**Background**
Small engraving shops and toolrooms cut signs, seals, small dies and rating plates in plastic, brass and aluminium. They need an enclosed benchtop CNC engraving mill that takes its jobs from a computer over USB. The shop runs the machine daily and pays for its own repairs.

**Goals**
- Engraving field 300 x 200 mm, for work up to 70 mm high and 5 kg.
- Long work, up to 300 mm wide and 70 mm high, may stick out at front and rear with the cover shut.
- Plates up to 2 mm out of flat are engraved to an even depth, which can be set up to 1.5 mm.
- Spindle speed of at least 10,000 rpm, with cutters of 3.175 mm shank.
- Moves of 40 mm/s across the field, in steps of 0.01 mm or finer.
- Under 20 N sideways at the cutter, the tip gives less than 0.3 mm.
- The owner can change wearing parts with hand tools.

**Constraints**
- Bench space 600 mm wide and 650 mm deep, under a shelf at 550 mm, all with the cover open.
- At most 40 kg with its accessories, so that two people can lift it.
- 24 V DC from a mains adapter outside the machine, 90 W in normal running.
- An emergency stop, and opening the cover, each cut the power of every motor. The cover stays where it is let go.
- 300 machines a year, at no more than 2,000 euro each for parts and labour.
- The maker is a small sheet-metal and machining shop. There is no money for moulds or casting tools. Its edge tumbler takes only small pieces, so large panels are deburred by hand.

## Design

**A wide field under a low shelf**

The field and the 5 kg ask for a broad, stiff frame; the shelf, the 40 kg and the price ask for a small one. The load cases are 20 N sideways at the cutter with the head at its lowest, 5 kg of work being accelerated, and a hand on the cover.

The first choice is what moves. A travelling gantry would let long work lie still, but it needs uprights that travel, with two screws in step or a yoke under the table. If the bridge stands still and the table moves, the sides of the housing can be the uprights. That takes 220 mm of table plus 200 mm of stroke, 420 mm in all, and the bench allows it. I take the moving table and accept that long work needs free bench in front and behind.

The side plates are 7.94 mm aluminium. Shafts and cross plates screw to their faces and the covers into their edges, where an M3 thread leaves 2.5 mm on each side. A frame with thin skins would need more pieces for the same job. Steel plates would add 2 x 0.115 m² x 7.94 mm x 5.15 kg/dm³ = 9.4 kg to a 35 kg machine and break the weight limit.

The Y guides lie under a sheet-steel deck. Two 6.35 mm risers carry the table through slots 12.5 mm wide. Bellows over open guides would need folded length at both ends and would wear. Some chips will still find the slots. Whether the bushings' seals keep them out has to be tested; if not, the slots need brush strips.

Rear panel, deck, control slope and front are one sheet with three bends. Each large panel costs hand deburring, so I want few of them.

**Keeping the tip still**

The two X shafts span 464 mm, at 263 and 343 mm above the bench. At the bottom of its stroke the tip is at 132 mm. The lower shaft then takes 20 x (343 − 132) / 80 = 53 N, and the upper one 33 N the other way. With 20 mm shafts on free ends the tip moves about 0.25 mm; with clamped ends, a quarter of that. The real ends, seated 2 mm deep and screwed, lie between. Shafts of 16 mm bend 2.4 times as much, 0.15 to 0.6 mm, which leaves little or nothing for bushings and slide. Profiled rails would be stiffer, but they need a machined beam to sit on, and the cost aim rules that out.

On Y, 16 mm is enough: table and centred work weigh about 9.3 kg, so 46 N on each shaft over 356 mm gives 0.07 mm of sag. All 5 kg over one shaft makes it 70 N and 0.10 mm. The compact 20 mm bushing and the standard 16 mm one share a 28 mm outside, so one milled bushing block serves both axes. Motor, coupling, screw housing, nut and nut bracket are shared too, which also serves the price.

**Screws and motors**

X and Y have screws of 8 mm lead. At 40 mm/s they turn at 300 rpm; a 2 mm lead would need 1,200 rpm, where a small stepper has lost much of its torque. With 200 steps a turn and eight microsteps, one step is 0.005 mm. The thread is Tr12 because its 9.5 mm root leaves whole 8 mm journals for 608 bearings. A pair of them takes the thrust.

Y needs about 9 N to accelerate 9.3 kg at 1 m/s², 20 N for the cut and perhaps 10 N for friction: 40 N. A 0.5 N m motor through a screw of about 57 % efficiency holds 2π x 0.5 x 0.57 / 0.008 = 224 N, and I count on 100 N when running. X moves less than half that mass.

Z has a Tr10 screw of 2 mm lead and a 0.4 N m motor: at 31 % efficiency about 390 N, against roughly 40 N of weight and cut. Below 50 % a screw can't be driven backwards, so the head stays up without power. A ball screw would need a brake.

**Even depth on uneven plates**

I could probe every plate and correct the path, but that costs time on each job. Instead the head rests on the Z nut carrier and can float up 3 mm. A stainless nose round the cutter rides on the work, and its M27 x 1 thread sets the depth at 1 mm a turn, up to 2.2 mm. The head's 18 N and a spring of 2 to 8 N hold it down; the spring adds 3 N at full float. So the nose presses with 20 to 29 N and may mark soft plastic; if trials show that, it needs an acetal foot. For cutting out, the nose comes off and a thumb screw locks the float.

A motor of this size turns at 8,000 rpm, too slow for direct drive, and on top of the spindle it would add some 60 mm of height. It hangs beside the spindle and drives it by a round belt on pulleys of 30 and 20 mm, which gives 12,000 rpm. Its 38 W make 0.030 N m there. A 20 N cut at the shank's radius asks 20 x 1.59 = 32 N mm, so the full load is for short cuts only. The spindle shaft is ground 42CrMo4 with an ER11 collet.

The table has T-slots, and a self-centring vise holds small pieces. Its ledge stands 46 mm high and leaves 29 mm for work under the carriage.

**The cover**

A moulded cover is out, so the hood is bent and welded from 1.5 mm aluminium, with an acrylic window. Hinged along its own upper edge and opened by 78 degrees, it would reach about 580 mm, too high for the shelf. I put the pivot low, 177 mm above the bench, and the open hood stays under 500 mm.

It weighs about 1.3 kg at 190 mm from the pivot, or 2.4 N m. Disc springs press friction washers with 900 N a side, which I estimate at 4.6 N m. An opening 330 mm wide under the window, 80 mm high above the table, lets long work through; the rear opening is 420 mm wide.

**Wiring**

Two relays in series feed all four motors. Each coil lies in series with its own contact of the stop button and its own reed switch under the hood, one at the left and one at the right. With one relay and one reed, a stuck reed would leave the motors live under an open cover, and with a welded relay only the drive electronics would stop them. The controller reads every contact, and doesn't start again until both relays have dropped and the pairs agree. Steppers and spindle draw 1.2 + 2.1 A, or 79 W, and logic and lamp a few watts more.

A 16-way flat cable rolls in a trough to the carriage, and a 14-way one hangs in a loop to the head. The base wiring runs down inside the left post. Every lead plugs into its board.

**Assembly and service**

The Y axis is built first, between its cross plates, and gets the tray and feet. Spindle, head and carriage are built on the bench. The spindle's clamp is tightened before the Z bushings are bonded, because closing it spreads their bores; the left pair cures on its shaft. Then come deck, left side plate, gantry, right side plate, bridge, controller, table, hood and covers. Slots let the X screw settle parallel to its shafts before its brackets are tightened.

Belt, spindle and Z drive are reached under the open hood, controller and X drive under the top cover, and the Y drive from below with the tray off.

**Check against the brief**

- Field: met, 300 x 200 mm.
- Work height: met. The tip rises 77 mm above the table, and the carriage clears it by 75 mm. The clamp screws supplied hold work up to 11 mm thick and the vise leaves 29 mm, so taller blocks need longer M5 screws. A clamp on top adds 5.8 mm and would touch the carriage on a 70 mm block, so such a block must be held lower down.
- Work weight: met, 5 kg: 0.10 mm of sag over one shaft, and 40 N of the 100 N I count on from the Y drive.
- Long work: missed until it is guarded. The work passes, but a hand also fits through the front opening and the wider rear one, as far as the running cutter. Before release both need guards that are screwed on but adjust by hand to close round the work; the model doesn't have them. A plate that only slides down to the work would leave a gap beside a narrow block, as high as the block, up to 70 mm. It has to be worked out how the guards close at the sides too, and where the front one goes between handle and window when it is raised. A risk assessment must settle the gap that keeps fingers from the cutter and the moving table.
- Uneven plates: met, with 3 mm of float and 2.2 mm of depth.
- Spindle: met, 12,000 rpm, and the collet takes 3.175 mm shanks.
- Speed and step: met, 50 mm/s and 0.005 mm. There are no encoders, so a lost step goes unseen until the next homing.
- Tip under 20 N: to be tested. The X shafts alone take 0.06 to 0.25 mm; bushings and slide come on top and must be worked out as well. If the sum passes 0.3 mm, the shaft ends need deeper seats that clamp them.
- Hand-tool repairs: met for belt and drive nuts, and for the Y bushings, though a side plate has to come off for these. Missed for X bushings, the nut carrier's bushes and spindle bearings, which need a press, and for the bonded Z bushings. I sell these as exchange units with bushings or bearings fitted, at a higher price than the bare parts, which the buyer hasn't agreed to yet; whether a slide bonded in a jig runs freely on any carriage, and still does after another spindle is clamped in it, has to be tested. The spindle motor unscrews, but how long its brushes last in daily use is still to be found by a running test.
- Space with the hood open: met, about 508 mm wide, 580 deep and 500 high, of 600, 650 and 550 mm.
- Mass: met without the guards, 35 kg of 40 with accessories; the guards must stay under 5 kg.
- Supply: 24 V met, 90 W not shown. Motors 79 W, 5 V rail 2.5 W, probe 2 W and lamp 0.5 W make 84 W; relay coils and converter losses have to be added, and the whole draw measured.
- Stop and cover switch: met, with two monitored relays in series, each with its own stop contact and cover switch. If one reed sticks or one relay welds, the other relay still cuts the motors.
- Cover staying put: to be tested, with the front guard on the hood. Wear of 0.1 mm costs about 5 % of the friction.
- Price: not costed. Round shafts, open-loop steppers, shared X and Y parts and bent sheet serve it; the costing must include the guards.

design.py (build123d, millimetres) builds the pieces and their assembly, and ends with product, the parts list, where each made piece names the folder of its shop programs. Its other words: bodies: what moves as one, the first standing still; joins: how the copies of a body hold; joints: a tree, each at 0 in the pose drawn; stops: copies that meet at the end of a range; couples: gears, screws, belts and cables; springs: their two ends; cables: drawn only; order: each copy with the way it comes from, and how far; show: about six seconds of the product at work; beside: lies by the product; carries: the load of its use; yearly: how many are made in a year; spec: the ratings, loads, sizes and flows of such a product; drives: what moves each axis; tools: tool points with their payload; unit: two parts of one bought reducer or screw. Part 1 of 4:

FILE: design.py
"""Enclosed desktop engraving mill: 300 x 200 field, fixed bridge, moving table, floating head.

+x runs from the front to the rear (the side plates end at x = 0), +y to the operator's left, z up.
The machine's X axis lies along y, its Y axis along x.
"""

import math
from functools import cache

from build123d import *


# ---------------------------------------------------------------- stock and standard sizes
SHEET, DECK_T, STRIP_T, RETAINER_T, BRIDGE_T = 1.21, 1.52, 1.9, 2.28, 3.04
RISER_T, SIDE_T, PLATE_T = 6.35, 7.94, 9.53
BEND_R, DECK_R = 1.5, 2
SHEET_BREAK = 0.2  # the cut edges of panels too large for the tumbler are brushed
EDGE_BREAK = 0.3  # milled edges are chamfered
PITCH = {2: 0.4, 3: 0.5, 4: 0.7, 5: 0.8, 6: 1.0}
CLEAR = {3: 3.4, 4: 4.5, 5: 5.5}
CBORE_D, CBORE_H = 8, 4.5  # for M4 cap screws
CLINCH_D = 4.2  # hole for M3 clinch nuts and standoffs
DOWEL_D, DOWEL_L, DOWEL_OUT, DOWEL_SEAT = 4, 10, 4.5, 3.98  # ISO 2338, pressed into its seat in one piece and a slip fit in the other
SETTING = 2  # the travel of a screw in a setting slot
LEAD_IN, SEAM, PCB_T = 0.5, 0.3, 1.6
FRONT, REAR, LEFT, RIGHT, UP, DOWN = (-1, 0, 0), (1, 0, 0), (0, 1, 0), (0, -1, 0), (0, 0, 1), (0, 0, -1)
BOTH = (-1, 1)

# ---------------------------------------------------------------- housing
INNER = 232  # half the width between the side plates
OUTER = INNER + SIDE_T
EDGE_Y = INNER + SIDE_T / 2  # the covers are screwed into the plates' edges
FOOT_H, FOOT_D, FOOT_Y = 15, 30, 195
TOP_Z, CHAMFER, DEPTH, BROW_X = 397, 35, 498, -198
NOSE_Z, NOSE_ANGLE, LEDGE_Z = 76, 42, 120
NOSE_RUN = 1 / math.tan(math.radians(NOSE_ANGLE))
THROAT = [(BROW_X, 255, 20), (-300, 140, 30)]  # the side plate's edge behind the hood's cheek
CROSS_X = (-65, -431)
CROSS_Z, CROSS_H = FOOT_H + DECK_T, 96
CROSS_SCREW_Z, CROSS_DOWEL_Z = (CROSS_Z + 14.5, CROSS_Z + 78.5), CROSS_Z + 64
DECK_Z = CROSS_Z + CROSS_H + DECK_T
DECK_SCREW_Y, TRAY_SCREW_Y = (-88, 0, 88), 100
PANEL_X, PANEL_Z = -496, 74  # foot of the keypad's slope
SLOT_Y, SLOT_W, SLOT_ENDS = 72, 12.5, (-394, -68)
SKIRT_Y, SKIRT_Z, TRAY_LIP = 112, 26, 17
USB_AT, USB_CUT = (137, 40), (13, 12)  # USB type B socket, shell 12 x 11
ROCKER_AT, ROCKER_CUT = (171, 42.5), (12.8, 19.1)
JACK_AT, JACK_CUT = (206, 41), 8.2
OPENING_Y, OPENING_Z, POST_DEPTH = 210, 247, 147
COVER_Z, COVER_X = 262, -180
COVER_TOP_X, COVER_SCREW_Z, ROOF_SCREW_Z, POST_SCREW_Z, PANEL_SCREW_Z = (-174, -54), 279, 254.5, (130, 228), 65
VENT_L, VENT_W, VENT_PITCH, VENT_Y, VENT_Z = 65, 3, 10, 155, 318
DUCT_X, DUCT_Y, DUCT_L, DUCT_W, GROMMET = -33, 221.5, 44, 10, 1.5  # cable way up the left post
CABLE_HOLE_D, CABLE_HOLE_Y = 18, 218

# ---------------------------------------------------------------- hood
HOOD_T, HOOD_R = 1.52, 2
PIVOT_X, PIVOT_Z, PIVOT_R, PIVOT_D = -119, 177, 11, 6
FRICTION_D, FRICTION_T = 18, 6.35
PIVOT_BUSH_D, PIVOT_BUSH_L, PIVOT_FLANGE_D, PIVOT_FLANGE_T = 8, 1.5, 12, 1  # under the screw's head
PIVOT_L, PIVOT_THREAD, DISC_D = 25, 9.5, 18  # shoulder screw, disc springs and nut inside the post
PIVOT_STACK = PIVOT_L - PIVOT_FLANGE_T - HOOD_T - FRICTION_T - SIDE_T  # the nut seats on the shoulder, so this is the springs' fitted length
HOOD_Y = OUTER + FRICTION_T  # inner face of a cheek
BUMPER_H, BUMPER_X, BUMPER_Y = 8, -446, 205
HOOD_Z, HOOD_X = DECK_Z + BUMPER_H, -444
HOOD_LINE = [(-216, 400), (-317, 373), (HOOD_X, 165), (HOOD_X, HOOD_Z)]  # its rear edge swings 5 clear of the top cover
CHEEK_KNEE_X, CHEEK_EDGE, CHEEK_FLANGE, CHEEK_CORNER_R = -287, [(-203, 391), (-115.5, 188)], 7.5, 4
LIP_L, LIP_Y = 14, 215  # the feet that rest on the bumpers
PASS_W, PASS_UP, GRIP_W, GRIP_L = 330, -62, 200, 22  # opening for work 75 high, and the handle above it
GRIP_RELIEF = 2  # a notch at each end of the handle's bend
WINDOW_L, WINDOW_W, WINDOW_UP, WINDOW_LAP, WINDOW_T = 380, 130, 30, 14, 3
WINDOW_STUDS = [(u, v * (WINDOW_W + WINDOW_LAP) / 2) for u in (-170, 0, 170) for v in BOTH]
HOOD_OPEN, STOP_R, STOP_ANGLE, LUG_D, LUG_H = 78, 110, 116, 7, 4.5  # open stop under the cheek
LUG_ANGLE = STOP_ANGLE + HOOD_OPEN + 2 * math.degrees(math.asin(LUG_D / 2 / STOP_R))
INTERLOCK_X, INTERLOCK_Y, MAGNET_X, MAGNET = -443, 175, -450, (8, 4)

# ---------------------------------------------------------------- keypad, on the nose
STOP_U, STOP_HOLE, KEYPAD_U = -190, 22.3, 70
KNOB_U, KNOB_HOLE, KNOB_SHAFT, KNOB_LIFT, KNOB_SCREW_Z, KNOB_TURN = -130, 7.3, 6, 1.5, 8, 300
KEYS = [(-72, 0), (-54, 0), (-36, 0), (-18, 0), (16, 0), (30, 10), (30, -10), (44, 0), (68, 10), (68, -10)]
KEY_HOLE, FILM_SIZE, FILM_T = 9, (450, 50), 0.5
KEYPAD_SIZE, KEYPAD_HOLES, KEYPAD_DEEP = (190, 36), [(-88, 0), (0, 12), (0, -12), (88, 0)], 8
KEYPAD_PLUGS = {"keypad": (-30, -11), "knob": (-66, -11), "hood": (49, -11)}

# ---------------------------------------------------------------- guides and screw drives, shared by X and Y
X_SHAFT_D, X_SHAFT_SEAT, Y_SHAFT_D, Y_SHAFT_SEAT = 20, 2, 16, 1.5
BUSHING_D, X_BUSHING_L, BUSHING_L = 28, 30, 37  # KH2030 on X and LM16UU on Y take the same bore
BLOCK, BLOCK_L, BLOCK_HOLES, BLOCK_DOWELS = 36, 82, (14, 26), (14, 35)
CLIP_GROOVE_D, CLIP_GROOVE_W = 29.4, 1.3  # DIN 472 - 28
BUFFER_D, X_BUFFER_L, Y_BUFFER_L = 32, 40.5, 37
NEMA, NEMA_PITCH, NEMA_PILOT, NEMA_SHAFT, NEMA_TAPPED = 42, 31, 22, 5, 4.5  # NEMA 17 face
NEMA_HOLES = [(a * NEMA_PITCH / 2, b * NEMA_PITCH / 2) for a in BOTH for b in BOTH]
MOTOR_L, MOTOR_SHAFT_L, MOTOR_WAY = 48, 20, 8
HOUSING_L, HOUSING_R, HOUSING_WINDOW, HOUSING_THROAT, SPIGOT_L = 44.2, 5, 22, 17, 2.5
B608, B626, B6900 = (8, 22, 7, 12.5), (6, 19, 6, 10.2), (10, 22, 6, 13.8)  # bore, outside, width, inner ring
SHIM_T, RETAINER_HOLE = 0.2, 16  # the shim is picked, 0.1 to 0.5, so that the retainer nips the outer rings; the locknut then sets the preload
THRUST_S = PLATE_T + HOUSING_L - 2 * B608[2] - SHIM_T  # from the motor's face to the bearing pair
COUPLING_D, COUPLING_L, COUPLING_S, COUPLING_HUB = 16, 23, 12, 6
SCREW_D, SCREW_LEAD, SCREW_S = 12, 8, 26  # Tr12 x 8 (P2): its root of 9.5 leaves whole journals for the 608 bearings
NUT_REACH, NUT_BACK, NUT_W, NUT_T, NUT_SCREW_Y = 27, 15, 40, 12, 15
NUT_PILOT, NUT_FLANGE_D, NUT_FLANGE_T, NUT_PCD = 18, 31, 5, 25
BED = 41  # from a screw's axis to the tray or the bridge
FLAG_Y, FLAG_L, SENSOR_PITCH, SENSOR_BASE = 23, 21, 19, 3

# ---------------------------------------------------------------- Y axis and table
Y_STROKE, Y_SHAFT_Y, SADDLE_X = 200, 110, -348
Y_SCREW_Z = CROSS_Z + BED
SADDLE_Z = Y_SCREW_Z + NUT_REACH
Y_SHAFT_Z = SADDLE_Z - BLOCK / 2
Y_SPAN = CROSS_X[0] - CROSS_X[1] + PLATE_T
Y_SHAFT_L = Y_SPAN - 2 * (PLATE_T - Y_SHAFT_SEAT)
TABLE_SIZE, TABLE_SHIFT = (220, 320, 15), 18.5
TABLE_X = SADDLE_X + TABLE_SHIFT
RISER_L, RISER_H, RISER_SEAT, RISER_LOW_X, RISER_HIGH_X = 110, 27, 1.5, 35, 50
TABLE_Z = SADDLE_Z + PLATE_T + RISER_H - 2 * RISER_SEAT
TABLE_TOP = TABLE_Z + TABLE_SIZE[2]
T_SLOTS, T_NECK, T_LIP, T_WIDE, T_DEEP = (-75, -25, 25, 75), 5.6, 3, 10.5, 7.5  # for M5 square nuts, DIN 562, and the tapped strips
T_RELIEF = 11.5  # the neck goes on below the nut, so screws of 12, 16 and 20 clamp all work up to 11 thick
FENCE_DOWN = 4.5  # M4 holes in the left and rear edges take the angle strips, which stand 3 proud as fences
BLANK_SIZE, BLANK_SHIFT = (110, 220, BRIDGE_T), -10
CLAMP_Y, STRAP_OUT, HEEL_OUT = BLANK_SIZE[1] / 2 + 3.5, 19, 38  # a clamp's screw stands close to the work; its strap and heel lie outward

# ---------------------------------------------------------------- X axis
X_STROKE, X_SHAFT_X, X_SHAFT_Z = 300, -150, (263, 343)
X_SHAFT_CBORE, X_SHAFT_L = (10.5, 3), 2 * (INNER + X_SHAFT_SEAT)
X_SCREW_Z = sum(X_SHAFT_Z) / 2
CARRIAGE_X = X_SHAFT_X - BLOCK / 2
X_SCREW_X = CARRIAGE_X + NUT_REACH
X_MOTOR_Y, X_SPAN, X_NUT_Y = -181, 401.5, 30
BRIDGE_X, BRIDGE_Z = X_SCREW_X + BED, (OPENING_Z + SHEET, 385)
BRIDGE_LIP, BRIDGE_EAR, BRIDGE_NOTCH, KEY_WAY_D = 22, 30, 10, 9
BRIDGE_SCREWS = [(BRIDGE_X + 21, z) for z in (275, 317, 359)]
ROOF_SCREWS = [(BRIDGE_X + 15, s * 120) for s in BOTH]
BRACKET_LEG, BRACKET_FOOT, BRACKET_R, BRACKET_HOLES = 62, 38, 8.5, [(s * 12, z) for s in BOTH for z in (21, 32)]
LOOM_SLOT, MOTOR_SLOT = (-50, 340), (-178, 345)
SHELF_Y, SHELF_Z, SHELF_W, SHELF_WALLS, SHELF_SCREWS = (-5, 190), 331, 29, (12, 24), [(10, 349), (175, 349)]
RIBBON_T, RIBBON_W, RIBBON_X = 1.27, 20.5, BRIDGE_X - SHELF_W / 2  # 16-way flat cable of 1.27 pitch
SHELF_TONGUE, SHELF_TIE_Y, TIE_SLOT = 15, -12, (6, 2)

# ---------------------------------------------------------------- Z axis
Z_STROKE, Z_SHAFT_D, Z_SHAFT_X, Z_SHAFT_Y = 78, 10, -192, 36
FACE_X = CARRIAGE_X - PLATE_T
CARRIAGE_Z, CARRIAGE_Y = (208.5, 376.5), (-49, 76)
HOLDER_W, HOLDER_T, HOLDER_NOSE, HOLDER_PITCH = 22, 8, 10, 13
HOLDER_Z = (CARRIAGE_Z[0] + HOLDER_T / 2, CARRIAGE_Z[1] - HOLDER_T / 2)
Z_SCREW_X, Z_MOTOR_Z, Z_MOTOR_L = FACE_X - NEMA / 2, 353.5, 40
RELIEF_DEEP, RELIEF_Z, RELIEF_R = 0.5, Z_MOTOR_Z - 1, 4  # the carriage plate is relieved behind the Z motor, a NEMA 17 body of up to 42.3
Z_HOUSING_L, Z_HOUSING_HOLES = 43.8, [(y, s) for y in (-8, 8) for s in (9, 36)]
Z_THRUST_S = Z_HOUSING_L - 2 * B626[2] - SHIM_T
Z_SCREW_D, Z_LEAD, Z_SCREW_S, Z_SCREW_END = 10, 2, 22, 143  # Tr10 x 2, root 7.5
Z_COUPLING_L, Z_COUPLING_S = 20, 8
Z_NUT_PILOT, Z_NUT_FLANGE, Z_NUT_PCD = 13, (25, 3.5), 19
CARRIER_Z, CARRIER_T, CARRIER_BUSH_D = 296, 8, 13
Z_SENSOR_Y, Z_SENSOR_Z, FINGER_W = 63, CARRIER_Z + 6, 2
ARM_W, ARM_Z, ARM_HOLES, ARM_TIE_Y = 48, 362, [(s * 14, 372) for s in BOTH], 16

# ---------------------------------------------------------------- head, measured from the spindle's axis and the slide's underside
SPINDLE_X, SLIDE_Z, SLIDE_H = -238, CARRIER_Z + CARRIER_T, 60
GUIDE_U = Z_SHAFT_X - SPINDLE_X
SLIDE_BACK, SLIDE_SHOULDER, SLIDE_FRONT, SLIDE_Y, BOSS_Y, GAP_U, GAP_Y, SLIDE_R = 59, 14, -25, 49, 25, 17, 22.5, 8.5
Z_BUSHING_D, Z_BUSHING_L = 19, 29  # LM10UU, bonded in with retaining compound
BONDS = (0.03, 0.3)  # play in the right bore and in the left, where the bushings settle on their shaft
SLIT, PINCH_U, PINCH_Z, PINCH_SEAT_Y = 1.6, -19.5, (12, 40), 6.5
FLOAT, POST_AT, POST_D, POST_HOLE, POST_STUD, POST_RELIEF, LOCK_Z = 3, (25, 38), 7.938, 8.2, 16, 1.6, 30
SPRING_D, SPRING_WIRE, SPRING_L, SPRING_FREE = 14, 1, 13, 19
ADJUSTER_D, ADJUSTER_H, ADJUSTER_SPIGOT, ADJUST_UP, ADJUST_DOWN = 17, 8, 2, 4, 2
POST_SHOULDER, POST_GROOVE = SLIDE_H + SPRING_L - ADJUSTER_SPIGOT - ADJUST_DOWN, SLIDE_H + SPRING_L + ADJUSTER_H + ADJUST_UP
POST_TOP, GROOVE_W = POST_GROOVE + 4, 0.8
CARTRIDGE_D, CARTRIDGE_Z, COLLAR_D, COLLAR_H, CARTRIDGE_BORE, WAVE_T = 28, -52, 31, 3, 18, 1.5
CARTRIDGE_SEAT_D = CARTRIDGE_D - 0.02  # slides in the split clamp
NECK_D, NECK_Z = 27.4, 50  # the clamp doesn't touch the wall round the upper bearing
SPINDLE_TOP, BEARING_SEAT_D = SLIDE_H + COLLAR_H, B6900[1] + 0.01  # H6: both outer rings slide in, so only the inner fit takes from the bearings' C3 clearance: 4 of 8 to 23 um
JOURNAL, WAIST = B6900[0] + 0.005, B6900[0] - 0.1  # k5 at the two bearings
BEARING_TOP, SPINDLE_GROOVE, CLIP_GAP = SPINDLE_TOP - 3, (23, 1.1), 0.3  # DIN 472 - 22
SLEEVE_D, SLEEVE_BORE, SLEEVE_Z = 12.7, B6900[0] + 0.03, (CARTRIDGE_Z + B6900[2], BEARING_TOP - B6900[2])  # between the inner rings
NOSE_END_Z, NOSE_D, NOSE_THREAD, NOSE_FLATS, SLINGER_D = -72, 14, 9, 13, 21  # ER11: M14 x 0.75, 16 degree cone
CONE_D, CONE_L, CONE_ANGLE, NOSE_BORE_L, CUTTER_D, TIP_Z = 11, 12, 8, 18, 3.175, -94
FINE_D, FINE_PITCH, FINE_CORE, FINE_TOP, FINE_RELIEF = 27, 1, 25.9, -38, (25.5, 2)  # M27 x 1 on the cartridge, for the depth nose
RIDER_D, RIDER_TOP, RIDER_THREAD_L, RIDER_CORE_L, RIDER_GRIP_L, LOCK_RING_H = 31, -43, 12, 15, 17, 4
RIDER_BARREL, RIDER_BORE, RIDER_KNEE_Z, RIDER_FOOT, RIDER_MOUTH, RIDER_WINDOW = 25, 22, -81, 9, 4, (6, -89)
RIDER_SPOT_D, RIDER_SPOT_U = 7, -5.2  # spot face in the cone, on which the chip hole's drill starts square
CUT_DEPTH, DEPTH_UP = 0.2, 2  # the cutter stands so far out of the nose, and so much more at most
PULLEY_H, PULLEY_BORE, PULLEY_SCREW_Z, BELT_Z, BELT_D, BELT_L, BELT_GROOVE = 12, 8, 4.5, 72.5, 2.5, 170, 3
SPINDLE_PULLEY_D, MOTOR_PULLEY_D = 20, 30  # at the belt's middle: 1.5 to 1; the belt is stretched 8 %, and slips at 0.11 N m
HUB_D, HUB_TOP, HUB_Z = 15, 7, 1.8
SPACER_D = 12.5  # the spindle pulley's foot bears on the inner ring, clear of the circlip's lugs
DC_AT, DC_D, DC_L, DC_BOSS, DC_PITCH, DC_SHAFT, DC_SHAFT_L = (-5, -52), 36, 57, 13, 25, 3.175, 15  # 555 size motor
DC_PLATE_SCREWS = [(29, -31), (20, -42)]
NOSE_PLATE_Z, NOSE_PLATE_U, NOSE_PLATE_Y, AIDS_U = FINE_TOP + FINE_RELIEF[1], (-19, 18), (-34, 42), -9
PROBE_STROKE, PROBE_PIN_D, PROBE_Z, PROBE_TIP = 16, 3, (-33, 17), -45
AIDS = {"probe": (22, 13), "laser": (34, 6), "lamp": (-24, 10)}  # y, diameter
COWL_Z, COWL_Y, COWL_BACK, COWL_SCREWS = (NOSE_PLATE_Z, 78), (-73.5, 51), 14.5, [(s * 18, 26) for s in BOTH]
COWL_SKIRT_Z, COWL_NOTCH = 64, 3
TAB_U, TAB_Y, TAB_Z, TAB_LEG, TAB_SCREWS = 25.7, -74, (2, 18, 40), 15, [(35, 24), (35, 34)]
TAB_TIE_Y, TAB_TIE_Z = (-52.4, -72.5), 9

# ---------------------------------------------------------------- boards
CONTROL_SIZE, CONTROL_AT, CONTROL_HIGH = (170, 100), (92, 317), 10
CONTROL_HOLES = [(u * 80, v * 45) for u in BOTH for v in BOTH] + [(0, 45), (0, -45)]
BASE_PLUGS = {name: (70, v) for name, v in zip(("Y motor", "power", "USB", "Y home", "hood", "stop", "keypad"), range(-33, 34, 11))}
HEAD_PLUGS = {"X home": (-72, -35), "X motor": (-72, -25), "carriage": (-72, 4)}
LINK_SIZE, LINK_AT, LINK_HIGH, LINK_HOLES = (30, 100), (CARRIAGE_X + 20, -27), 6, [(9, -44), (-9, -10), (9, 44)]
LINK_PLUGS = {"head": (-7, -35), "controller": (8, 18), "Z motor": (-7, 27), "Z home": (-7, 41)}
INLET_SIZE, INLET_AT, INLET_HIGH = (52, 62), (-27, 128), 18
INLET_HOLES = [(u * 16, v * 26) for u in BOTH for v in BOTH]
INLET_PLUGS = {"jack": (-3, 22), "switch": (-17, 12), "power": (-17, -2), "USB": (-6, -15)}

# ---------------------------------------------------------------- vise and clamping set, laid out behind the machine
VISE_AT, VISE_END_Y, VISE_AXIS_Z, VISE_ROD_X, VISE_ROD_D = (134, 97), 65, 22, 32, 8
VISE_BASE_W, VISE_END_W, VISE_END_TOP, VISE_BASE_SCREW_X, VISE_JOURNAL = 60, 78, 31, 19, 6
VISE_SLIDE, VISE_SLIDE_Z, VISE_SLIDE_Y, VISE_NUT_D, VISE_NUT_PLAY = (86, 22, 26), 8, 24, 14, 0.03
VISE_SCREW_D, VISE_NUT_FLANGE = 10, (18, 4)
STRIP_HOLES = (-30, -10, 10, 30)
VISE_BOLTS, VISE_BOLT_CBORE = [(x, y) for x in STRIP_HOLES[1:3] for y in T_SLOTS[1:3]], (10, 3)
JAW_L, JAW_H, JAW_LIP, JAW_SCREW_X, JAW_ARC_R, JAW_ARC_DEEP = 146, 12, (5, 4), 21, 20, 4
VISE_KNOB_D, VISE_KNOB_T, VISE_CRANK_R, VISE_HANDLE, HANDLE_STUD, HANDLE_RELIEF = 42, 12, 13, (8, 16), 8, 1.3
ANGLE_L, ANGLE_BASE, ANGLE_H, ANGLE_HOLE_Y, ANGLE_CORNER_R = 120, 19, 15, 53, 10
HOLE_STRIP, SLOT_CLAMP, SHORT_CLAMP, PAD, WIDE_PAD = (10, 76), (14, 55), (13, 29), (13, 31), (17, 23)
ADAPTER_SIZE = (114, 56, 34)


# ================================================================ helpers
def at(point, normal=UP):
    """A place whose z axis points out of the work along normal."""
    return Location(Plane(point, z_dir=normal))


def on(normal, points):
    return Locations(*[at(p, normal) for p in points])


def drill(d, depth):
    Cylinder(d / 2, depth, align=(Align.CENTER, Align.CENTER, Align.MAX), mode=Mode.SUBTRACT)


def tap(size, depth):
    """A blind thread, with its core hole two pitches deeper."""
    drill(size, depth)
    drill(size - PITCH[size], depth + 2 * PITCH[size])


def counterbore(depth, head=CBORE_H):
    """For an M4 cap screw."""
    drill(CLEAR[4], depth)
    drill(CBORE_D, head)


def seat(d, depth):
    """A fitted bore with its lead-in."""
    drill(d, depth)
    Cone(d / 2, d / 2 + LEAD_IN, LEAD_IN, align=(Align.CENTER, Align.CENTER, Align.MAX), mode=Mode.SUBTRACT)


def dowel_hole():
    """Blind and reamed to a slip fit, with its pilot hole deeper."""
    seat(DOWEL_D + 0.02, DOWEL_OUT + 0.5)
    drill(DOWEL_D - 0.2, DOWEL_OUT + 1.5)


def setting_slots(planes, size, depth):
    """For screws of that size; each slot runs along its plane's x."""
    with BuildSketch(*planes) as sketch:
        SlotCenterToCenter(SETTING, CLEAR[size])
    extrude(sketch.sketch, -depth, mode=Mode.SUBTRACT)


def rod(d, z0, z1, mode=Mode.ADD):
    with Locations((0, 0, (z0 + z1) / 2)):
        Cylinder(d / 2, abs(z1 - z0), mode=mode)


def brick(xs, ys, zs, mode=Mode.ADD):
    with Locations(tuple(sum(span) / 2 for span in (xs, ys, zs))):
        Box(*(abs(b - a) for a, b in (xs, ys, zs)), mode=mode)


def outline(corners, plane=Plane.XY):
    """A sketch through corners (x, y) or (x, y, radius)."""
    turn = sum(a[0] * b[1] - a[1] * b[0] for a, b in zip(corners, corners[1:] + corners[:1]))
    with BuildSketch(plane) as sketch:
        Polygon(*[c[:2] for c in corners[:: 1 if turn > 0 else -1]], align=None)
        for x, y, radius in (c for c in corners if len(c) > 2):
            fillet(sketch.vertices().sort_by_distance((x, y, 0))[0], radius)
    return sketch.sketch


def folded(line, t, radius, plane):
    """The section of a bent sheet: line runs along one face, and the metal lies to its left."""
    points = [Vector(p) for p in line]
    ways = [(b - a).normalized() for a, b in zip(points, points[1:])]
    near, far = [], []
    for p, a, b in zip(points, ways[:1] + ways, ways + ways[-1:]):
        q = p + Vector(-a.Y - b.Y, a.X + b.X) * (t / (1 + a.dot(b)))
        turn = a.cross(b).Z
        radii = [(), ()] if abs(turn) < 1e-6 else [(radius + t,), (radius,)][:: 1 if turn > 0 else -1]
        near.append((p.X, p.Y, *radii[0]))
        far.append((q.X, q.Y, *radii[1]))
    return outline(near + far[::-1], plane)


def cut_edges(sheet, t):
    """The square edges along both faces of a sheet, without those of its round holes."""
    normals = {}
    for face in sheet.faces():
        for edge in face.edges():
            normals.setdefault(edge, []).append(face.normal_at(edge @ 0.5))
    square = [edge for edge, both in normals.items() if abs(both[0].dot(both[-1])) < 0.01]
    return [edge for edge in square if not edge.is_closed and abs(edge.length - t) > 0.001]


def turned(profile):
    """Revolves corners (diameter, z) about z."""
    revolve(outline([(d / 2, z) for d, z in profile], Plane.XZ), Axis.Z)


def polar(radius, angle, x=0, y=0):
    return x + radius * math.cos(math.radians(angle)), y + radius * math.sin(math.radians(angle))


def circle_of_four(pcd):
    return [polar(pcd / 2, a) for a in range(45, 360, 90)]


def slope(a, b):
    """The plane on the outside of a face that falls from a to b (x, z) toward the front; its x points to the operator's right."""
    return Plane(((a[0] + b[0]) / 2, 0, (a[1] + b[1]) / 2), x_dir=RIGHT, z_dir=(b[1] - a[1], 0, a[0] - b[0]))


DECK_BROW = (PANEL_X + (DECK_Z - PANEL_Z) * NOSE_RUN, DECK_Z)
PANEL = slope(DECK_BROW, (PANEL_X, PANEL_Z))
HOOD_FACE = slope(*HOOD_LINE[1:3])
WINDOW = HOOD_FACE.shift_origin(HOOD_FACE.from_local_coords((0, WINDOW_UP, 0)))
# A drive's own frame: the origin on the motor's face, z along the screw, x toward the plate that it drives, or for Z the plate that carries it.
X_DRIVE = Location(Plane((X_SCREW_X, X_MOTOR_Y, X_SCREW_Z), x_dir=FRONT, z_dir=LEFT))
Y_DRIVE = Location(Plane((CROSS_X[0] + PLATE_T / 2, 0, Y_SCREW_Z), x_dir=UP, z_dir=FRONT))
Z_DRIVE = Location(Plane((Z_SCREW_X, 0, Z_MOTOR_Z), x_dir=REAR, z_dir=DOWN))
MOTORS = [X_DRIVE, Y_DRIVE * Rot(0, 0, -90)]
X_NUT_S, Y_NUT_S = X_NUT_Y - X_MOTOR_Y, CROSS_X[0] + PLATE_T / 2 - SADDLE_X - NUT_T / 2
X_SENSOR = X_DRIVE * Pos(-BED, FLAG_Y + SHEET / 2, X_NUT_S + NUT_T / 2 - X_STROKE / 2) * Rot(0, 90, 0)
Y_SENSOR = Y_DRIVE * Pos(-BED, FLAG_Y + SHEET / 2, Y_NUT_S + NUT_T / 2 - Y_STROKE) * Rot(0, 90, 0)
Z_SENSOR = Location(Plane((FACE_X, Z_SENSOR_Y, Z_SENSOR_Z), x_dir=UP, z_dir=FRONT))
HEAD = Pos(SPINDLE_X, 0, SLIDE_Z)
CONTROL = Location(Plane((BRIDGE_X + CONTROL_HIGH, *CONTROL_AT), x_dir=LEFT, z_dir=REAR))
INLET = Pos(*INLET_AT, FOOT_H + INLET_HIGH)
LINK = Pos(*LINK_AT, ARM_Z + LINK_HIGH)
KEYPAD = PANEL.location * Pos(KEYPAD_U, 0, -KEYPAD_DEEP - PCB_T)
VISE = Pos(*VISE_AT, 0)


def spot(place, x=0, y=0, z=0):
    """A point of a place, in the product's frame."""
    return tuple((place * Pos(x, y, z)).position)


def sensor_holes(place, z=0):
    return [spot(place, 0, s * SENSOR_PITCH / 2, z) for s in BOTH]


X_BRACKETS = [X_DRIVE, X_DRIVE * Pos(0, 0, X_SPAN) * Rot(180, 0, 0)]
BRACKET_SCREWS = [spot(place, -BED - BRIDGE_T, y, z) for place in X_BRACKETS for y, z in BRACKET_HOLES]
CONTROL_POSTS = [spot(CONTROL, u, v, -CONTROL_HIGH) for u, v in CONTROL_HOLES]
LINK_POSTS = [spot(LINK, u, v, -LINK_HIGH) for u, v in LINK_HOLES]
INLET_POSTS = [spot(INLET, u, v, -INLET_HIGH) for u, v in INLET_HOLES]
X_BLOCK_SCREWS = [(a * BLOCK_HOLES[1], z + b * BLOCK_HOLES[0]) for z in X_SHAFT_Z for a in BOTH for b in BOTH]
Y_BLOCK_SCREWS = [(a * BLOCK_HOLES[1], s * Y_SHAFT_Y + b * BLOCK_HOLES[0]) for s in BOTH for a in BOTH for b in BOTH]
HOLDERS = [(s * Z_SHAFT_Y, z) for s in BOTH for z in HOLDER_Z]
# One side of each guide is dowelled: the upper X block, the left Y block and the right Z holders. The other side is screwed down once its shaft is in.
CARRIAGE_DOWELS = [(s * BLOCK_DOWELS[1], X_SHAFT_Z[1] + BLOCK_DOWELS[0]) for s in BOTH] + HOLDERS[:2]
SADDLE_DOWELS = [(s * BLOCK_DOWELS[1], Y_SHAFT_Y + BLOCK_DOWELS[0]) for s in BOTH]
X_NUT_SCREWS = [(X_NUT_Y + NUT_T / 2, X_SCREW_Z + s * NUT_SCREW_Y) for s in BOTH]
HOLDER_SCREWS = [(y + s * HOLDER_PITCH / 2, z) for y, z in HOLDERS for s in BOTH]
RISER_SCREWS = [(TABLE_SHIFT + a * RISER_LOW_X, b * SLOT_Y) for b in BOTH for a in BOTH]
TABLE_SCREWS = [(a * RISER_HIGH_X, b * SLOT_Y) for b in BOTH for a in BOTH]
VISE_END_SCREWS = [(a * VISE_BASE_SCREW_X, b * (VISE_END_Y - PLATE_T / 2)) for a in BOTH for b in BOTH]
TRAY_FRONT = PANEL_X + DECK_T


# ================================================================ housing
def side_plate(side, chamfered):
    """An upright, standing on y = 0 with its inner face; side is -1 for the right one."""
    out, inward = (0, side, 0), (0, -side, 0)
    ledge_x = -DEPTH + (LEDGE_Z - NOSE_Z) * NOSE_RUN
    with BuildPart() as plate:
        extrude(outline([(0, FOOT_H, 1), (0, TOP_Z - CHAMFER, 3), (-CHAMFER, TOP_Z, 3), (BROW_X, TOP_Z, 20), *THROAT,
                         (ledge_x, LEDGE_Z, 5), (-DEPTH, NOSE_Z, 8), (-DEPTH, FOOT_H, 10)], Plane.XZ), SIDE_T, dir=out)
        if chamfered:
            chamfer(cut_edges(plate, SIDE_T), EDGE_BREAK)
        with on(out, [(x, side * SIDE_T, z) for x in CROSS_X for z in CROSS_SCREW_Z]):
            counterbore(SIDE_T, head=5)
        with on(out, [(X_SHAFT_X, side * SIDE_T, z) for z in X_SHAFT_Z]):
            drill(CLEAR[5], SIDE_T)
            drill(*X_SHAFT_CBORE)
        if chamfered:
            outside = plate.faces().sort_by(Axis((0, 0, 0), out))[-1]
            chamfer([wire.edge() for wire in outside.inner_wires() if wire.edge().radius > CBORE_D / 2 - 0.1], EDGE_BREAK)
        with on(out, [(PIVOT_X, side * SIDE_T, PIVOT_Z)]):
            drill(PIVOT_D + 0.1, SIDE_T)
        stop_x, stop_z = polar(STOP_R, STOP_ANGLE, PIVOT_X, PIVOT_Z)
        with on(out, [(stop_x, side * SIDE_T, stop_z)]):
            drill(4, SIDE_T)
        with on(inward, [(X_SHAFT_X, 0, z) for z in X_SHAFT_Z]):
            seat(X_SHAFT_D + 0.02, X_SHAFT_SEAT)
        with on(inward, [(x, 0, CROSS_DOWEL_Z) for x in CROSS_X]):
            dowel_hole()
        with on(inward, [(x, 0, z) for x, z in BRIDGE_SCREWS]):
            tap(3, 5.8)
        with on(REAR, [(0, side * SIDE_T / 2, z) for z in (PANEL_SCREW_Z, *POST_SCREW_Z, ROOF_SCREW_Z, COVER_SCREW_Z)]):
            tap(3, 8)
        with on(UP, [(x, side * SIDE_T / 2, TOP_Z) for x in COVER_TOP_X]):
            tap(3, 8)
    return plate.part


def make_side_plate_right(chamfered=True):
    return side_plate(-1, chamfered)


def make_side_plate_left(chamfered=True):
    return side_plate(1, chamfered)


def make_top_cover(brushed=True):
    line = [(COVER_X, TOP_Z), (-CHAMFER, TOP_Z), (0, TOP_Z - CHAMFER), (0, COVER_Z)]
    bevel = Plane((-CHAMFER / 2, 0, TOP_Z - CHAMFER / 2), x_dir=LEFT, z_dir=(1, 0, 1))
    with BuildPart() as cover:
        extrude(folded(line, SHEET, BEND_R, Plane.XZ), OUTER, both=True)
        with BuildSketch(bevel, *[Plane((0, s * VENT_Y, VENT_Z), x_dir=LEFT, z_dir=REAR) for s in BOTH]):
            with GridLocations(0, VENT_PITCH, 1, 3):
                SlotOverall(VENT_L, VENT_W)
        extrude(amount=SHEET, mode=Mode.SUBTRACT)
        with on(UP, [(x, s * EDGE_Y, TOP_Z + SHEET) for x in COVER_TOP_X for s in BOTH]):
            drill(CLEAR[3], SHEET)
        with on(REAR, [(SHEET, s * EDGE_Y, COVER_SCREW_Z) for s in BOTH]):
            drill(CLEAR[3], SHEET)
        if brushed:
            chamfer(cut_edges(cover, SHEET), SHEET_BREAK)
    return cover.part


def duct(plane, margin=GROMMET):
    """A cable slot, with room for its grommet."""
    with BuildSketch(plane) as sketch:
        SlotOverall(DUCT_L + 2 * margin, DUCT_W + 2 * margin)
    return sketch.sketch


def make_roof(brushed=True):
    """Closes the bridge from below; its flange is the strip above the rear opening."""
    ear_z = OPENING_Z + SHEET + BEND_R + SHEET / 2
    with BuildPart() as roof:
        extrude(folded([(BRIDGE_X, OPENING_Z), (SHEET, OPENING_Z), (SHEET, COVER_Z - SEAM)], SHEET, BEND_R, Plane.XZ), OUTER, both=True)
        for s in BOTH:
            brick((BRIDGE_X, SHEET), (s * (INNER - SEAM), s * OUTER), (OPENING_Z, ear_z), Mode.SUBTRACT)
        extrude(duct(Plane((DUCT_X, DUCT_Y, OPENING_Z))), SHEET, mode=Mode.SUBTRACT)
        with on(REAR, [(SHEET, s * EDGE_Y, ROOF_SCREW_Z) for s in BOTH]):
            drill(CLEAR[3], SHEET)
        setting_slots([Plane((x, y, OPENING_Z), x_dir=REAR, z_dir=DOWN) for x, y in ROOF_SCREWS], 3, SHEET)
        if brushed:
            chamfer(cut_edges(roof, SHEET), SHEET_BREAK)
    return roof.part


def post(side):
    """The strip beside the rear opening and the wall that lines it, in one channel."""
    line = [(SHEET, side * OUTER), (SHEET, side * OPENING_Y), (-POST_DEPTH, side * OPENING_Y), (-POST_DEPTH, side * (INNER - SEAM))]
    with BuildPart() as channel:
        extrude(folded(line[::-side], SHEET, BEND_R, Plane.XY.offset(DECK_Z)), OPENING_Z - DECK_Z)
        brick((0, SHEET), (side * INNER, side * OUTER), (DECK_Z - 4, OPENING_Z + 3))
        with on(REAR, [(SHEET, side * EDGE_Y, z) for z in POST_SCREW_Z]):
            drill(CLEAR[3], SHEET)
    return channel.part


def make_post_right():
    return post(-1)


def make_post_left():
    return post(1)


def make_deck(brushed=True):
    """Lower rear panel, deck, keypad slope and front, in one sheet."""
    line = [(DECK_T, FOOT_H), (DECK_T, DECK_Z), DECK_BROW, (PANEL_X, PANEL_Z), (PANEL_X, FOOT_H + 4)]
    with BuildPart() as deck:
        extrude(folded(line, DECK_T, DECK_R, Plane.XZ), INNER - SEAM, both=True)
        brick((0, DECK_T), (-OUTER, OUTER), (FOOT_H, DECK_Z - 4 - SEAM))
        with BuildSketch(Plane.XY.offset(DECK_Z)):
            with Locations(*[(sum(SLOT_ENDS) / 2, s * SLOT_Y) for s in BOTH]):
                SlotOverall(SLOT_ENDS[1] - SLOT_ENDS[0], SLOT_W)
        extrude(amount=-DECK_T, mode=Mode.SUBTRACT)
        extrude(duct(Plane((DUCT_X, DUCT_Y, DECK_Z))), -DECK_T, mode=Mode.SUBTRACT)
        with BuildSketch(Plane.YZ):
            for centre, size in ((USB_AT, USB_CUT), (ROCKER_AT, ROCKER_CUT)):
                with Locations(centre):
                    Rectangle(*size)
            with Locations(JACK_AT):
                Circle(JACK_CUT / 2)
            with Locations(*[(s * y, z) for s in BOTH for y, z in ((EDGE_Y, PANEL_SCREW_Z), (SKIRT_Y, SKIRT_Z))]):
                Circle(CLEAR[3] / 2)
        extrude(amount=DECK_T, mode=Mode.SUBTRACT)
        with BuildSketch(PANEL):
            for u, d in ((STOP_U, STOP_HOLE), (KNOB_U, KNOB_HOLE)):
                with Locations((u, 0)):
                    Circle(d / 2)
            for places, d in ((KEYS, KEY_HOLE), (KEYPAD_HOLES, CLINCH_D)):
                with Locations(*[(KEYPAD_U + u, v) for u, v in places]):
                    Circle(d / 2)
        extrude(amount=-DECK_T, mode=Mode.SUBTRACT)
        with on(UP, [(x, y, DECK_Z) for x in CROSS_X for y in DECK_SCREW_Y]):
            drill(CLEAR[3], DECK_T)
        with on(UP, [(INTERLOCK_X, s * INTERLOCK_Y, DECK_Z) for s in BOTH]):
            drill(6.2, DECK_T)
        with on(FRONT, [(PANEL_X, s * SKIRT_Y, SKIRT_Z) for s in BOTH]):
            drill(CLEAR[3], DECK_T)
        if brushed:
            chamfer(cut_edges(deck, DECK_T), SHEET_BREAK)
    return deck.part


def make_tray(brushed=True):
    """The underside"""
    line = [(TRAY_FRONT, FOOT_H + TRAY_LIP), (TRAY_FRONT, FOOT_H), (0, FOOT_H), (0, FOOT_H + TRAY_LIP)]
    with BuildPart() as tray:
        extrude(folded(line, DECK_T, DECK_R, Plane.XZ), INNER - SEAM, both=True)
        with on(DOWN, [(x, s * y, FOOT_H) for x in CROSS_X for y in (TRAY_SCREW_Y, FOOT_Y) for s in BOTH]):
            drill(CLEAR[4], DECK_T)
        with on(DOWN, INLET_POSTS + sensor_holes(Y_SENSOR, -DECK_T)):
            drill(CLINCH_D, DECK_T)
        for x, way in ((0, REAR), (TRAY_FRONT, FRONT)):
            with on(way, [(x, s * SKIRT_Y, SKIRT_Z) for s in BOTH]):
                drill(CLINCH_D, DECK_T)
        if brushed:
            chamfer(cut_edges(tray, DECK_T), SHEET_BREAK)
    return tray.part


def make_keypad_film():
    with BuildPart() as film:
        with BuildSketch():
            RectangleRounded(*FILM_SIZE, 4)
            for u, v, d in [(STOP_U, 0, STOP_HOLE), (KNOB_U, 0, KNOB_HOLE), *[(KEYPAD_U + u, v, KEY_HOLE) for u, v in KEYS]]:
                with Locations((u, v)):
                    Circle(d / 2, mode=Mode.SUBTRACT)
        extrude(amount=FILM_T)
    return film.part


# ================================================================ hood
def make_hood_shell(brushed=True):
    """Tall work passes through the opening in its front, whose upper edge is turned out as a handle."""
    line = HOOD_LINE[:3] + [(HOOD_X, HOOD_Z + HOOD_T), (HOOD_X - LIP_L, HOOD_Z + HOOD_T)]
    grip = [HOOD_FACE.from_local_coords((0, v, out)) for v, out in ((PASS_UP + 5, 0), (PASS_UP - HOOD_R, 0), (PASS_UP - HOOD_R, GRIP_L))]
    with BuildPart() as shell:
        extrude(folded(line, HOOD_T, HOOD_R, Plane.XZ), HOOD_Y, both=True)
        for s in BOTH:  # the feet end short of the side plates
            brick((HOOD_X - LIP_L, HOOD_X + HOOD_T), (s * LIP_Y, s * HOOD_Y), (HOOD_Z, HOOD_Z + 2 * HOOD_T + HOOD_R), Mode.SUBTRACT)
        with BuildSketch(HOOD_FACE):
            with Locations((0, PASS_UP)):
                RectangleRounded(PASS_W, 200, 10, align=(Align.CENTER, Align.MAX))
        extrude(amount=40, both=True, mode=Mode.SUBTRACT)
        extrude(folded([(p.X, p.Z) for p in grip], HOOD_T, HOOD_R, Plane.XZ), GRIP_W / 2, both=True)
        tip = shell.faces().sort_by_distance(grip[2])[:3].sort_by(Axis(grip[1], HOOD_FACE.z_dir))[-1]
        fillet(tip.edges().sort_by(SortBy.LENGTH)[:2], 8)
        with BuildSketch(HOOD_FACE):
            with Locations(*[(s * (GRIP_W + GRIP_RELIEF) / 2, PASS_UP) for s in BOTH]):
                SlotOverall(2 * GRIP_RELIEF, GRIP_RELIEF, rotation=90)
        extrude(amount=-HOOD_T, mode=Mode.SUBTRACT)
        with BuildSketch(WINDOW):
            RectangleRounded(WINDOW_L, WINDOW_W, 8)
            with Locations(*WINDOW_STUDS):
                Circle(1.5)
        extrude(amount=-HOOD_T, mode=Mode.SUBTRACT)
        if brushed:
            chamfer(cut_edges(shell, HOOD_T), SHEET_BREAK)
    return shell.part


def hood_cheek(side, brushed):
    """Stands on y = 0 with its inner face; its rear edge is flanged outward."""
    top, low = (Vector(x, 0, z) for x, z in CHEEK_EDGE)
    along, out = (low - top).normalized(), Vector(0, side, 0)
    back, bend = Vector(-along.Z, 0, along.X), HOOD_T + HOOD_R
    root = [p - back * (bend + HOOD_T) for p in (top, low)]
    corner = Vector(HOOD_LINE[0]) + (Vector(HOOD_LINE[0]) - Vector(HOOD_LINE[1])).normalized() * CHEEK_CORNER_R
    with BuildPart() as cheek:
        with BuildSketch(Plane.XZ):
            lower = math.degrees(math.atan2(PIVOT_Z - HOOD_Z, PIVOT_X - CHEEK_KNEE_X) - math.asin(PIVOT_R / math.hypot(PIVOT_Z - HOOD_Z, PIVOT_X - CHEEK_KNEE_X))) - 90
            add(outline([(corner.X, corner.Y, CHEEK_CORNER_R), (*HOOD_LINE[1], bend), (*HOOD_LINE[2], bend), (*HOOD_LINE[3], 2), (CHEEK_KNEE_X, HOOD_Z, 5),
                         polar(PIVOT_R, lower, PIVOT_X, PIVOT_Z), (PIVOT_X, PIVOT_Z), *[(p.X, p.Z) for p in root[::-1]]]))
            with Locations((PIVOT_X, PIVOT_Z)):
                Circle(PIVOT_R)
                Circle(PIVOT_BUSH_D / 2 + 0.05, mode=Mode.SUBTRACT)
        extrude(amount=HOOD_T, dir=out)
        section = Plane(top, x_dir=back, z_dir=back.cross(out))
        extrude(folded([(-bend - HOOD_T, 0), (0, 0), (0, CHEEK_FLANGE)], HOOD_T, HOOD_R, section), (low - top).length - 4, dir=along)
        if brushed:
            chamfer(cut_edges(cheek, HOOD_T), SHEET_BREAK)
    return cheek.part


def make_hood_cheek_right(brushed=True):
    return hood_cheek(-1, brushed)


def make_hood_cheek_left(brushed=True):
    return hood_cheek(1, brushed)


def make_window():
    with BuildPart() as pane:
        with BuildSketch():
            RectangleRounded(WINDOW_L + 2 * WINDOW_LAP, WINDOW_W + 2 * WINDOW_LAP, 6)
            with Locations(*WINDOW_STUDS):
                Circle(2, mode=Mode.SUBTRACT)
        extrude(amount=WINDOW_T)
    return pane.part


def make_friction_washer():
    with BuildPart() as washer:
        rod(FRICTION_D, 0, FRICTION_T)
        rod(PIVOT_D + 0.2, 0, FRICTION_T, Mode.SUBTRACT)
    return washer.part


def make_stop_lug():
    with BuildPart() as lug:
        rod(LUG_D, 0, LUG_H)
        chamfer(lug.edges().sort_by(Axis.Z)[-1], 0.3)
    return lug.part


# ================================================================ frame and screw drives, all
def cross_plate_outline():
    return outline([(-BED, -INNER), (CROSS_H - BED, -INNER), (CROSS_H - BED, INNER), (-BED, INNER)])


def make_cross_plate():
    """Carries the Y shafts and screw. In the drive's frame: x is up, z = 0 is the outer face. The motor's shaft leaves downward through the slot."""
    low, high = -BED, CROSS_H - BED
    shafts = [(Y_SHAFT_Z - Y_SCREW_Z, s * Y_SHAFT_Y, PLATE_T) for s in BOTH]
    with BuildPart() as plate:
        extrude(cross_plate_outline(), PLATE_T)
        brick((low, 0), (-MOTOR_WAY / 2, MOTOR_WAY / 2), (0, PLATE_T), Mode.SUBTRACT)
        with Locations((0, 0, PLATE_T)):
            seat(NEMA_PILOT + 0.01, PLATE_T)
        with on(UP, [(x, y, PLATE_T) for x, y in NEMA_HOLES]):
            drill(CLEAR[3], PLATE_T)
        with on(UP, shafts):
            drill(CLEAR[5], PLATE_T)
            seat(Y_SHAFT_D + 0.02, Y_SHAFT_SEAT)
        with on(UP, [(0, s * CABLE_HOLE_Y, PLATE_T) for s in BOTH]):
            drill(CABLE_HOLE_D, PLATE_T)
        for s in BOTH:
            with on((0, s, 0), [(z - Y_SCREW_Z, s * INNER, PLATE_T / 2) for z in CROSS_SCREW_Z]):
                tap(4, 10.5)
            with on((0, s, 0), [(CROSS_DOWEL_Z - Y_SCREW_Z, s * INNER, PLATE_T / 2)]):
                drill(DOWEL_SEAT, DOWEL_L - DOWEL_OUT + 0.5)
        with on(REAR, [(high, y, PLATE_T / 2) for y in DECK_SCREW_Y]):
            tap(3, 8)
        with on(FRONT, [(low, s * y, PLATE_T / 2) for y in (TRAY_SCREW_Y, FOOT_Y) for s in BOTH]):
            tap(4, 10)
    return plate.part


def make_bushing_block():
    """Takes two LM16UU between circlips, or two KH2030 pressed in flush with its ends; x = BLOCK / 2 is the face that is screwed down."""
    with BuildPart() as block:
        Box(BLOCK, BLOCK, BLOCK_L)
        for s in BOTH:
            with on((0, 0, s), [(0, 0, s * BLOCK_L / 2)]):
                seat(BUSHING_D, BLOCK_L)
            rod(CLIP_GROOVE_D, s * BUSHING_L, s * (BUSHING_L + CLIP_GROOVE_W), Mode.SUBTRACT)
        with on(REAR, [(BLOCK / 2, a * BLOCK_HOLES[0], b * BLOCK_HOLES[1]) for a in BOTH for b in BOTH]):
            tap(4, 8.1)
        with on(REAR, [(BLOCK / 2, BLOCK_DOWELS[0], s * BLOCK_DOWELS[1]) for s in BOTH]):
            dowel_hole()
    return block.part


def housing(length, bearing, window_z):
    """Holds a bearing pair in front of a motor; the cross hole lets a key reach the coupling."""
    with BuildPart() as block:
        with BuildSketch():
            RectangleRounded(NEMA, NEMA, HOUSING_R)
            Circle(HOUSING_THROAT / 2, mode=Mode.SUBTRACT)
            with Locations(*NEMA_HOLES):
                Circle(CLEAR[4] / 2, mode=Mode.SUBTRACT)
        extrude(amount=length)
        with Locations((0, 0, length)):
            seat(bearing[1], 2 * bearing[2] + SHIM_T)
        with on(LEFT, [(0, NEMA / 2, window_z)]):
            drill(HOUSING_WINDOW, NEMA)
    return block.part


def make_screw_housing():
    with BuildPart() as block:
        add(housing(HOUSING_L, B608, COUPLING_S + COUPLING_L / 2 - PLATE_T))
        rod(NEMA_PILOT - 0.04, -SPIGOT_L, 0)
        rod(HOUSING_THROAT, -SPIGOT_L, 0, Mode.SUBTRACT)
    return block.part


def make_z_housing():
    with BuildPart() as block:
        add(housing(Z_HOUSING_L, B626, Z_COUPLING_S + Z_COUPLING_L / 2))
        with on(DOWN, [(0, 0, 0)]):
            seat(NEMA_PILOT + 0.1, SPIGOT_L)
        with on(REAR, [(NEMA / 2, y, s) for y, s in Z_HOUSING_HOLES]):
            tap(4, 8.1)
    return block.part


def make_bearing_retainer():
    with BuildPart() as plate:
        with BuildSketch():
            RectangleRounded(NEMA, NEMA, HOUSING_R)
            Circle(RETAINER_HOLE / 2, mode=Mode.SUBTRACT)
            with Locations(*NEMA_HOLES):
                Circle(CLEAR[3] / 2, mode=Mode.SUBTRACT)
        extrude(amount=RETAINER_T)
    return plate.part

def make_nut_bracket():
    with BuildPart() as block:
        brick((-NUT_BACK, NUT_REACH), (-NUT_W / 2, NUT_W / 2), (0, NUT_T))
        with Locations((0, 0, NUT_T)):
            seat(NUT_PILOT + 0.1, NUT_T)
        with on(UP, [(x, y, NUT_T) for x, y in circle_of_four(NUT_PCD)]):
            drill(3, NUT_T)
        with on(FRONT, [(-NUT_BACK, s * NUT_SCREW_Y, NUT_T / 2) for s in BOTH]):
            drill(CLEAR[4], NUT_BACK + NUT_REACH)
    return block.part


def make_home_flag():
    """Lies under the nut bracket's screws; its blade breaks the beam of the home sensor."""
    with BuildPart() as flag:
        extrude(folded([(0, -NUT_W / 2), (0, FLAG_Y + SHEET), (-FLAG_L, FLAG_Y + SHEET)], SHEET, BEND_R, Plane.XY), NUT_T)
        with on(REAR, [(0, s * NUT_SCREW_Y, NUT_T / 2) for s in BOTH]):
            drill(CLEAR[4], SHEET)
    return flag.part


def make_x_bracket():
    """Milled all round, so its leg stands square on its foot. One carries the X motor, the other the screw's far bearing."""
    top, sole = BRACKET_LEG - BED, PLATE_T - BED
    with BuildPart() as angle:
        extrude(outline([(-BED, 0), (top, 0), (top, PLATE_T), (sole, PLATE_T, BRACKET_R), (sole, BRACKET_FOOT), (-BED, BRACKET_FOOT)], Plane.XZ), NEMA / 2, both=True)
        with on(DOWN, [(0, 0, 0)]):
            seat(NEMA_PILOT + 0.01, PLATE_T)
        with on(DOWN, [(x, y, 0) for x, y in NEMA_HOLES]):
            drill(CLEAR[3], PLATE_T)
        with on(FRONT, [(-BED, y, z) for y, z in BRACKET_HOLES]):
            drill(4, PLATE_T)
    return angle.part


def make_bridge():
    """A pan between the side plates: the X drive in front of it, the controller behind.

    The slots in its ears and under the brackets let the X screw settle parallel to the shafts; a key reaches the nut bracket's screws through it.
    """
    low, high = BRIDGE_Z
    lip, ear = BRIDGE_X + BRIDGE_LIP, BRIDGE_X + BRIDGE_EAR
    with BuildPart() as pan:
        extrude(folded([(lip, high), (BRIDGE_X, high), (BRIDGE_X, low), (lip, low)], BRIDGE_T, BRIDGE_T, Plane.XZ), INNER - BRIDGE_NOTCH, both=True)
        extrude(folded([(ear, INNER), (BRIDGE_X, INNER), (BRIDGE_X, -INNER), (ear, -INNER)], BRIDGE_T, BRIDGE_T, Plane.XY.offset(low + BRIDGE_NOTCH)), high - low - 2 * BRIDGE_NOTCH)
        for y, z in (LOOM_SLOT, MOTOR_SLOT):
            extrude(duct(Plane((BRIDGE_X, y, z), x_dir=LEFT, z_dir=REAR)), BRIDGE_T, mode=Mode.SUBTRACT)
        setting_slots([Plane(p, x_dir=UP, z_dir=REAR) for p in BRACKET_SCREWS], 4, BRIDGE_T)
        with on(FRONT, [(BRIDGE_X, y, z) for y, z in X_NUT_SCREWS]):
            drill(KEY_WAY_D, BRIDGE_T)
        with on(FRONT, CONTROL_POSTS):
            drill(CLINCH_D, BRIDGE_T)
        with on(FRONT, sensor_holes(X_SENSOR) + [(BRIDGE_X, y, z) for y, z in SHELF_SCREWS]):
            drill(3, BRIDGE_T)
        with on(DOWN, [(x, y, low) for x, y in ROOF_SCREWS]):
            drill(3, BRIDGE_T)
        setting_slots([Plane((x, s * INNER, z), x_dir=REAR, z_dir=(0, s, 0)) for x, z in BRIDGE_SCREWS for s in BOTH], 3, BRIDGE_T)
    return pan.part


def make_loom_shelf():
    """A trough in which the flat cable rolls; the cable's fixed end is tied to the notched tongue."""
    (right, left), (lip, wall), front, bend = SHELF_Y, SHELF_WALLS, BRIDGE_X - SHELF_W, SHEET + BEND_R
    line = [(front, SHELF_Z + lip), (front, SHELF_Z), (BRIDGE_X, SHELF_Z), (BRIDGE_X, SHELF_Z + wall)]
    with BuildPart() as shelf:
        extrude(folded(line, SHEET, BEND_R, Plane.XZ.offset(-left)), left - right)
        brick((front + bend, BRIDGE_X - bend), (right - SHELF_TONGUE, right), (SHELF_Z, SHELF_Z + SHEET))
        with BuildSketch(Plane((RIBBON_X, SHELF_TIE_Y, SHELF_Z))):
            with GridLocations(RIBBON_W + TIE_SLOT[1], 0, 2, 1):
                Rectangle(*TIE_SLOT[::-1])
        extrude(amount=SHEET, mode=Mode.SUBTRACT)
        with on(REAR, [(BRIDGE_X, y, z) for y, z in SHELF_SCREWS]):
            drill(CLEAR[3], SHEET)
    return shelf.part


# ================================================================ table
def make_saddle():
    back, wide = TABLE_SHIFT + RISER_L / 2, Y_SHAFT_Y + BLOCK / 2 + 3
    with BuildPart() as saddle:
        extrude(outline([(-BLOCK_L / 2, -wide, 3), (back, -wide, 3), (back, wide, 3), (-BLOCK_L / 2, wide, 3)]), PLATE_T)
        for s in BOTH:
            brick((-BLOCK_L / 2, back), (s * SLOT_Y - RISER_T / 2 - 0.05, s * SLOT_Y + RISER_T / 2 + 0.05), (PLATE_T - RISER_SEAT, PLATE_T), Mode.SUBTRACT)
        with on(UP, [(x, y, PLATE_T) for x, y in Y_BLOCK_SCREWS]):
            counterbore(PLATE_T)
        with on(UP, [(x, y, PLATE_T) for x, y in RISER_SCREWS]):
            drill(CLEAR[4], PLATE_T)
        with on(UP, [(0, s * NUT_SCREW_Y, PLATE_T) for s in BOTH]):
            drill(4, PLATE_T)
        with on(UP, [(x, y, PLATE_T) for x, y in SADDLE_DOWELS]):
            drill(DOWEL_SEAT, PLATE_T)
    return saddle.part


def make_riser():
    with BuildPart() as riser:
        brick((-RISER_L / 2, RISER_L / 2), (-RISER_T / 2, RISER_T / 2), (0, RISER_H))
        with on(UP, [(s * RISER_HIGH_X, 0, RISER_H) for s in BOTH]):
            tap(4, 9.2)
        with on(DOWN, [(s * RISER_LOW_X, 0, 0) for s in BOTH]):
            tap(4, 9.2)
    return riser.part


def table_outline():
    with BuildSketch() as sketch:
        RectangleRounded(*TABLE_SIZE[:2], 3)
    return sketch.sketch


def make_table():
    long, wide, thick = TABLE_SIZE
    with BuildPart() as table:
        extrude(table_outline(), thick)
        for x in T_SLOTS:
            brick((x - T_NECK / 2, x + T_NECK / 2), (-wide / 2, wide / 2), (thick - T_RELIEF, thick), Mode.SUBTRACT)
            brick((x - T_WIDE / 2, x + T_WIDE / 2), (-wide / 2, wide / 2), (thick - T_DEEP, thick - T_LIP), Mode.SUBTRACT)
        for s in BOTH:
            brick((-long / 2, long / 2), (s * SLOT_Y - RISER_T / 2 - 0.05, s * SLOT_Y + RISER_T / 2 + 0.05), (0, RISER_SEAT), Mode.SUBTRACT)
        with on(UP, [(x, y, thick) for x, y in TABLE_SCREWS]):
            counterbore(thick, head=5.5)
        with on(LEFT, [(s * ANGLE_HOLE_Y, wide / 2, thick - FENCE_DOWN) for s in BOTH]):
            tap(4, 8)
        with on(REAR, [(long / 2, s * ANGLE_HOLE_Y, thick - FENCE_DOWN) for s in BOTH]):
            tap(4, 8)
    return table.part


# ================================================================ carriage and Z axis
def carriage_outline():
    (right, left), (low, high) = CARRIAGE_Y, CARRIAGE_Z
    return outline([(right, low, 2), (-right, low, 2), (-right, low + 55, 5), (left, low + 75, 5), (left, high - 55, 5), (-right, high - 35, 5),
                    (-right, high, 2), (right, high, 2)], Plane.YZ)
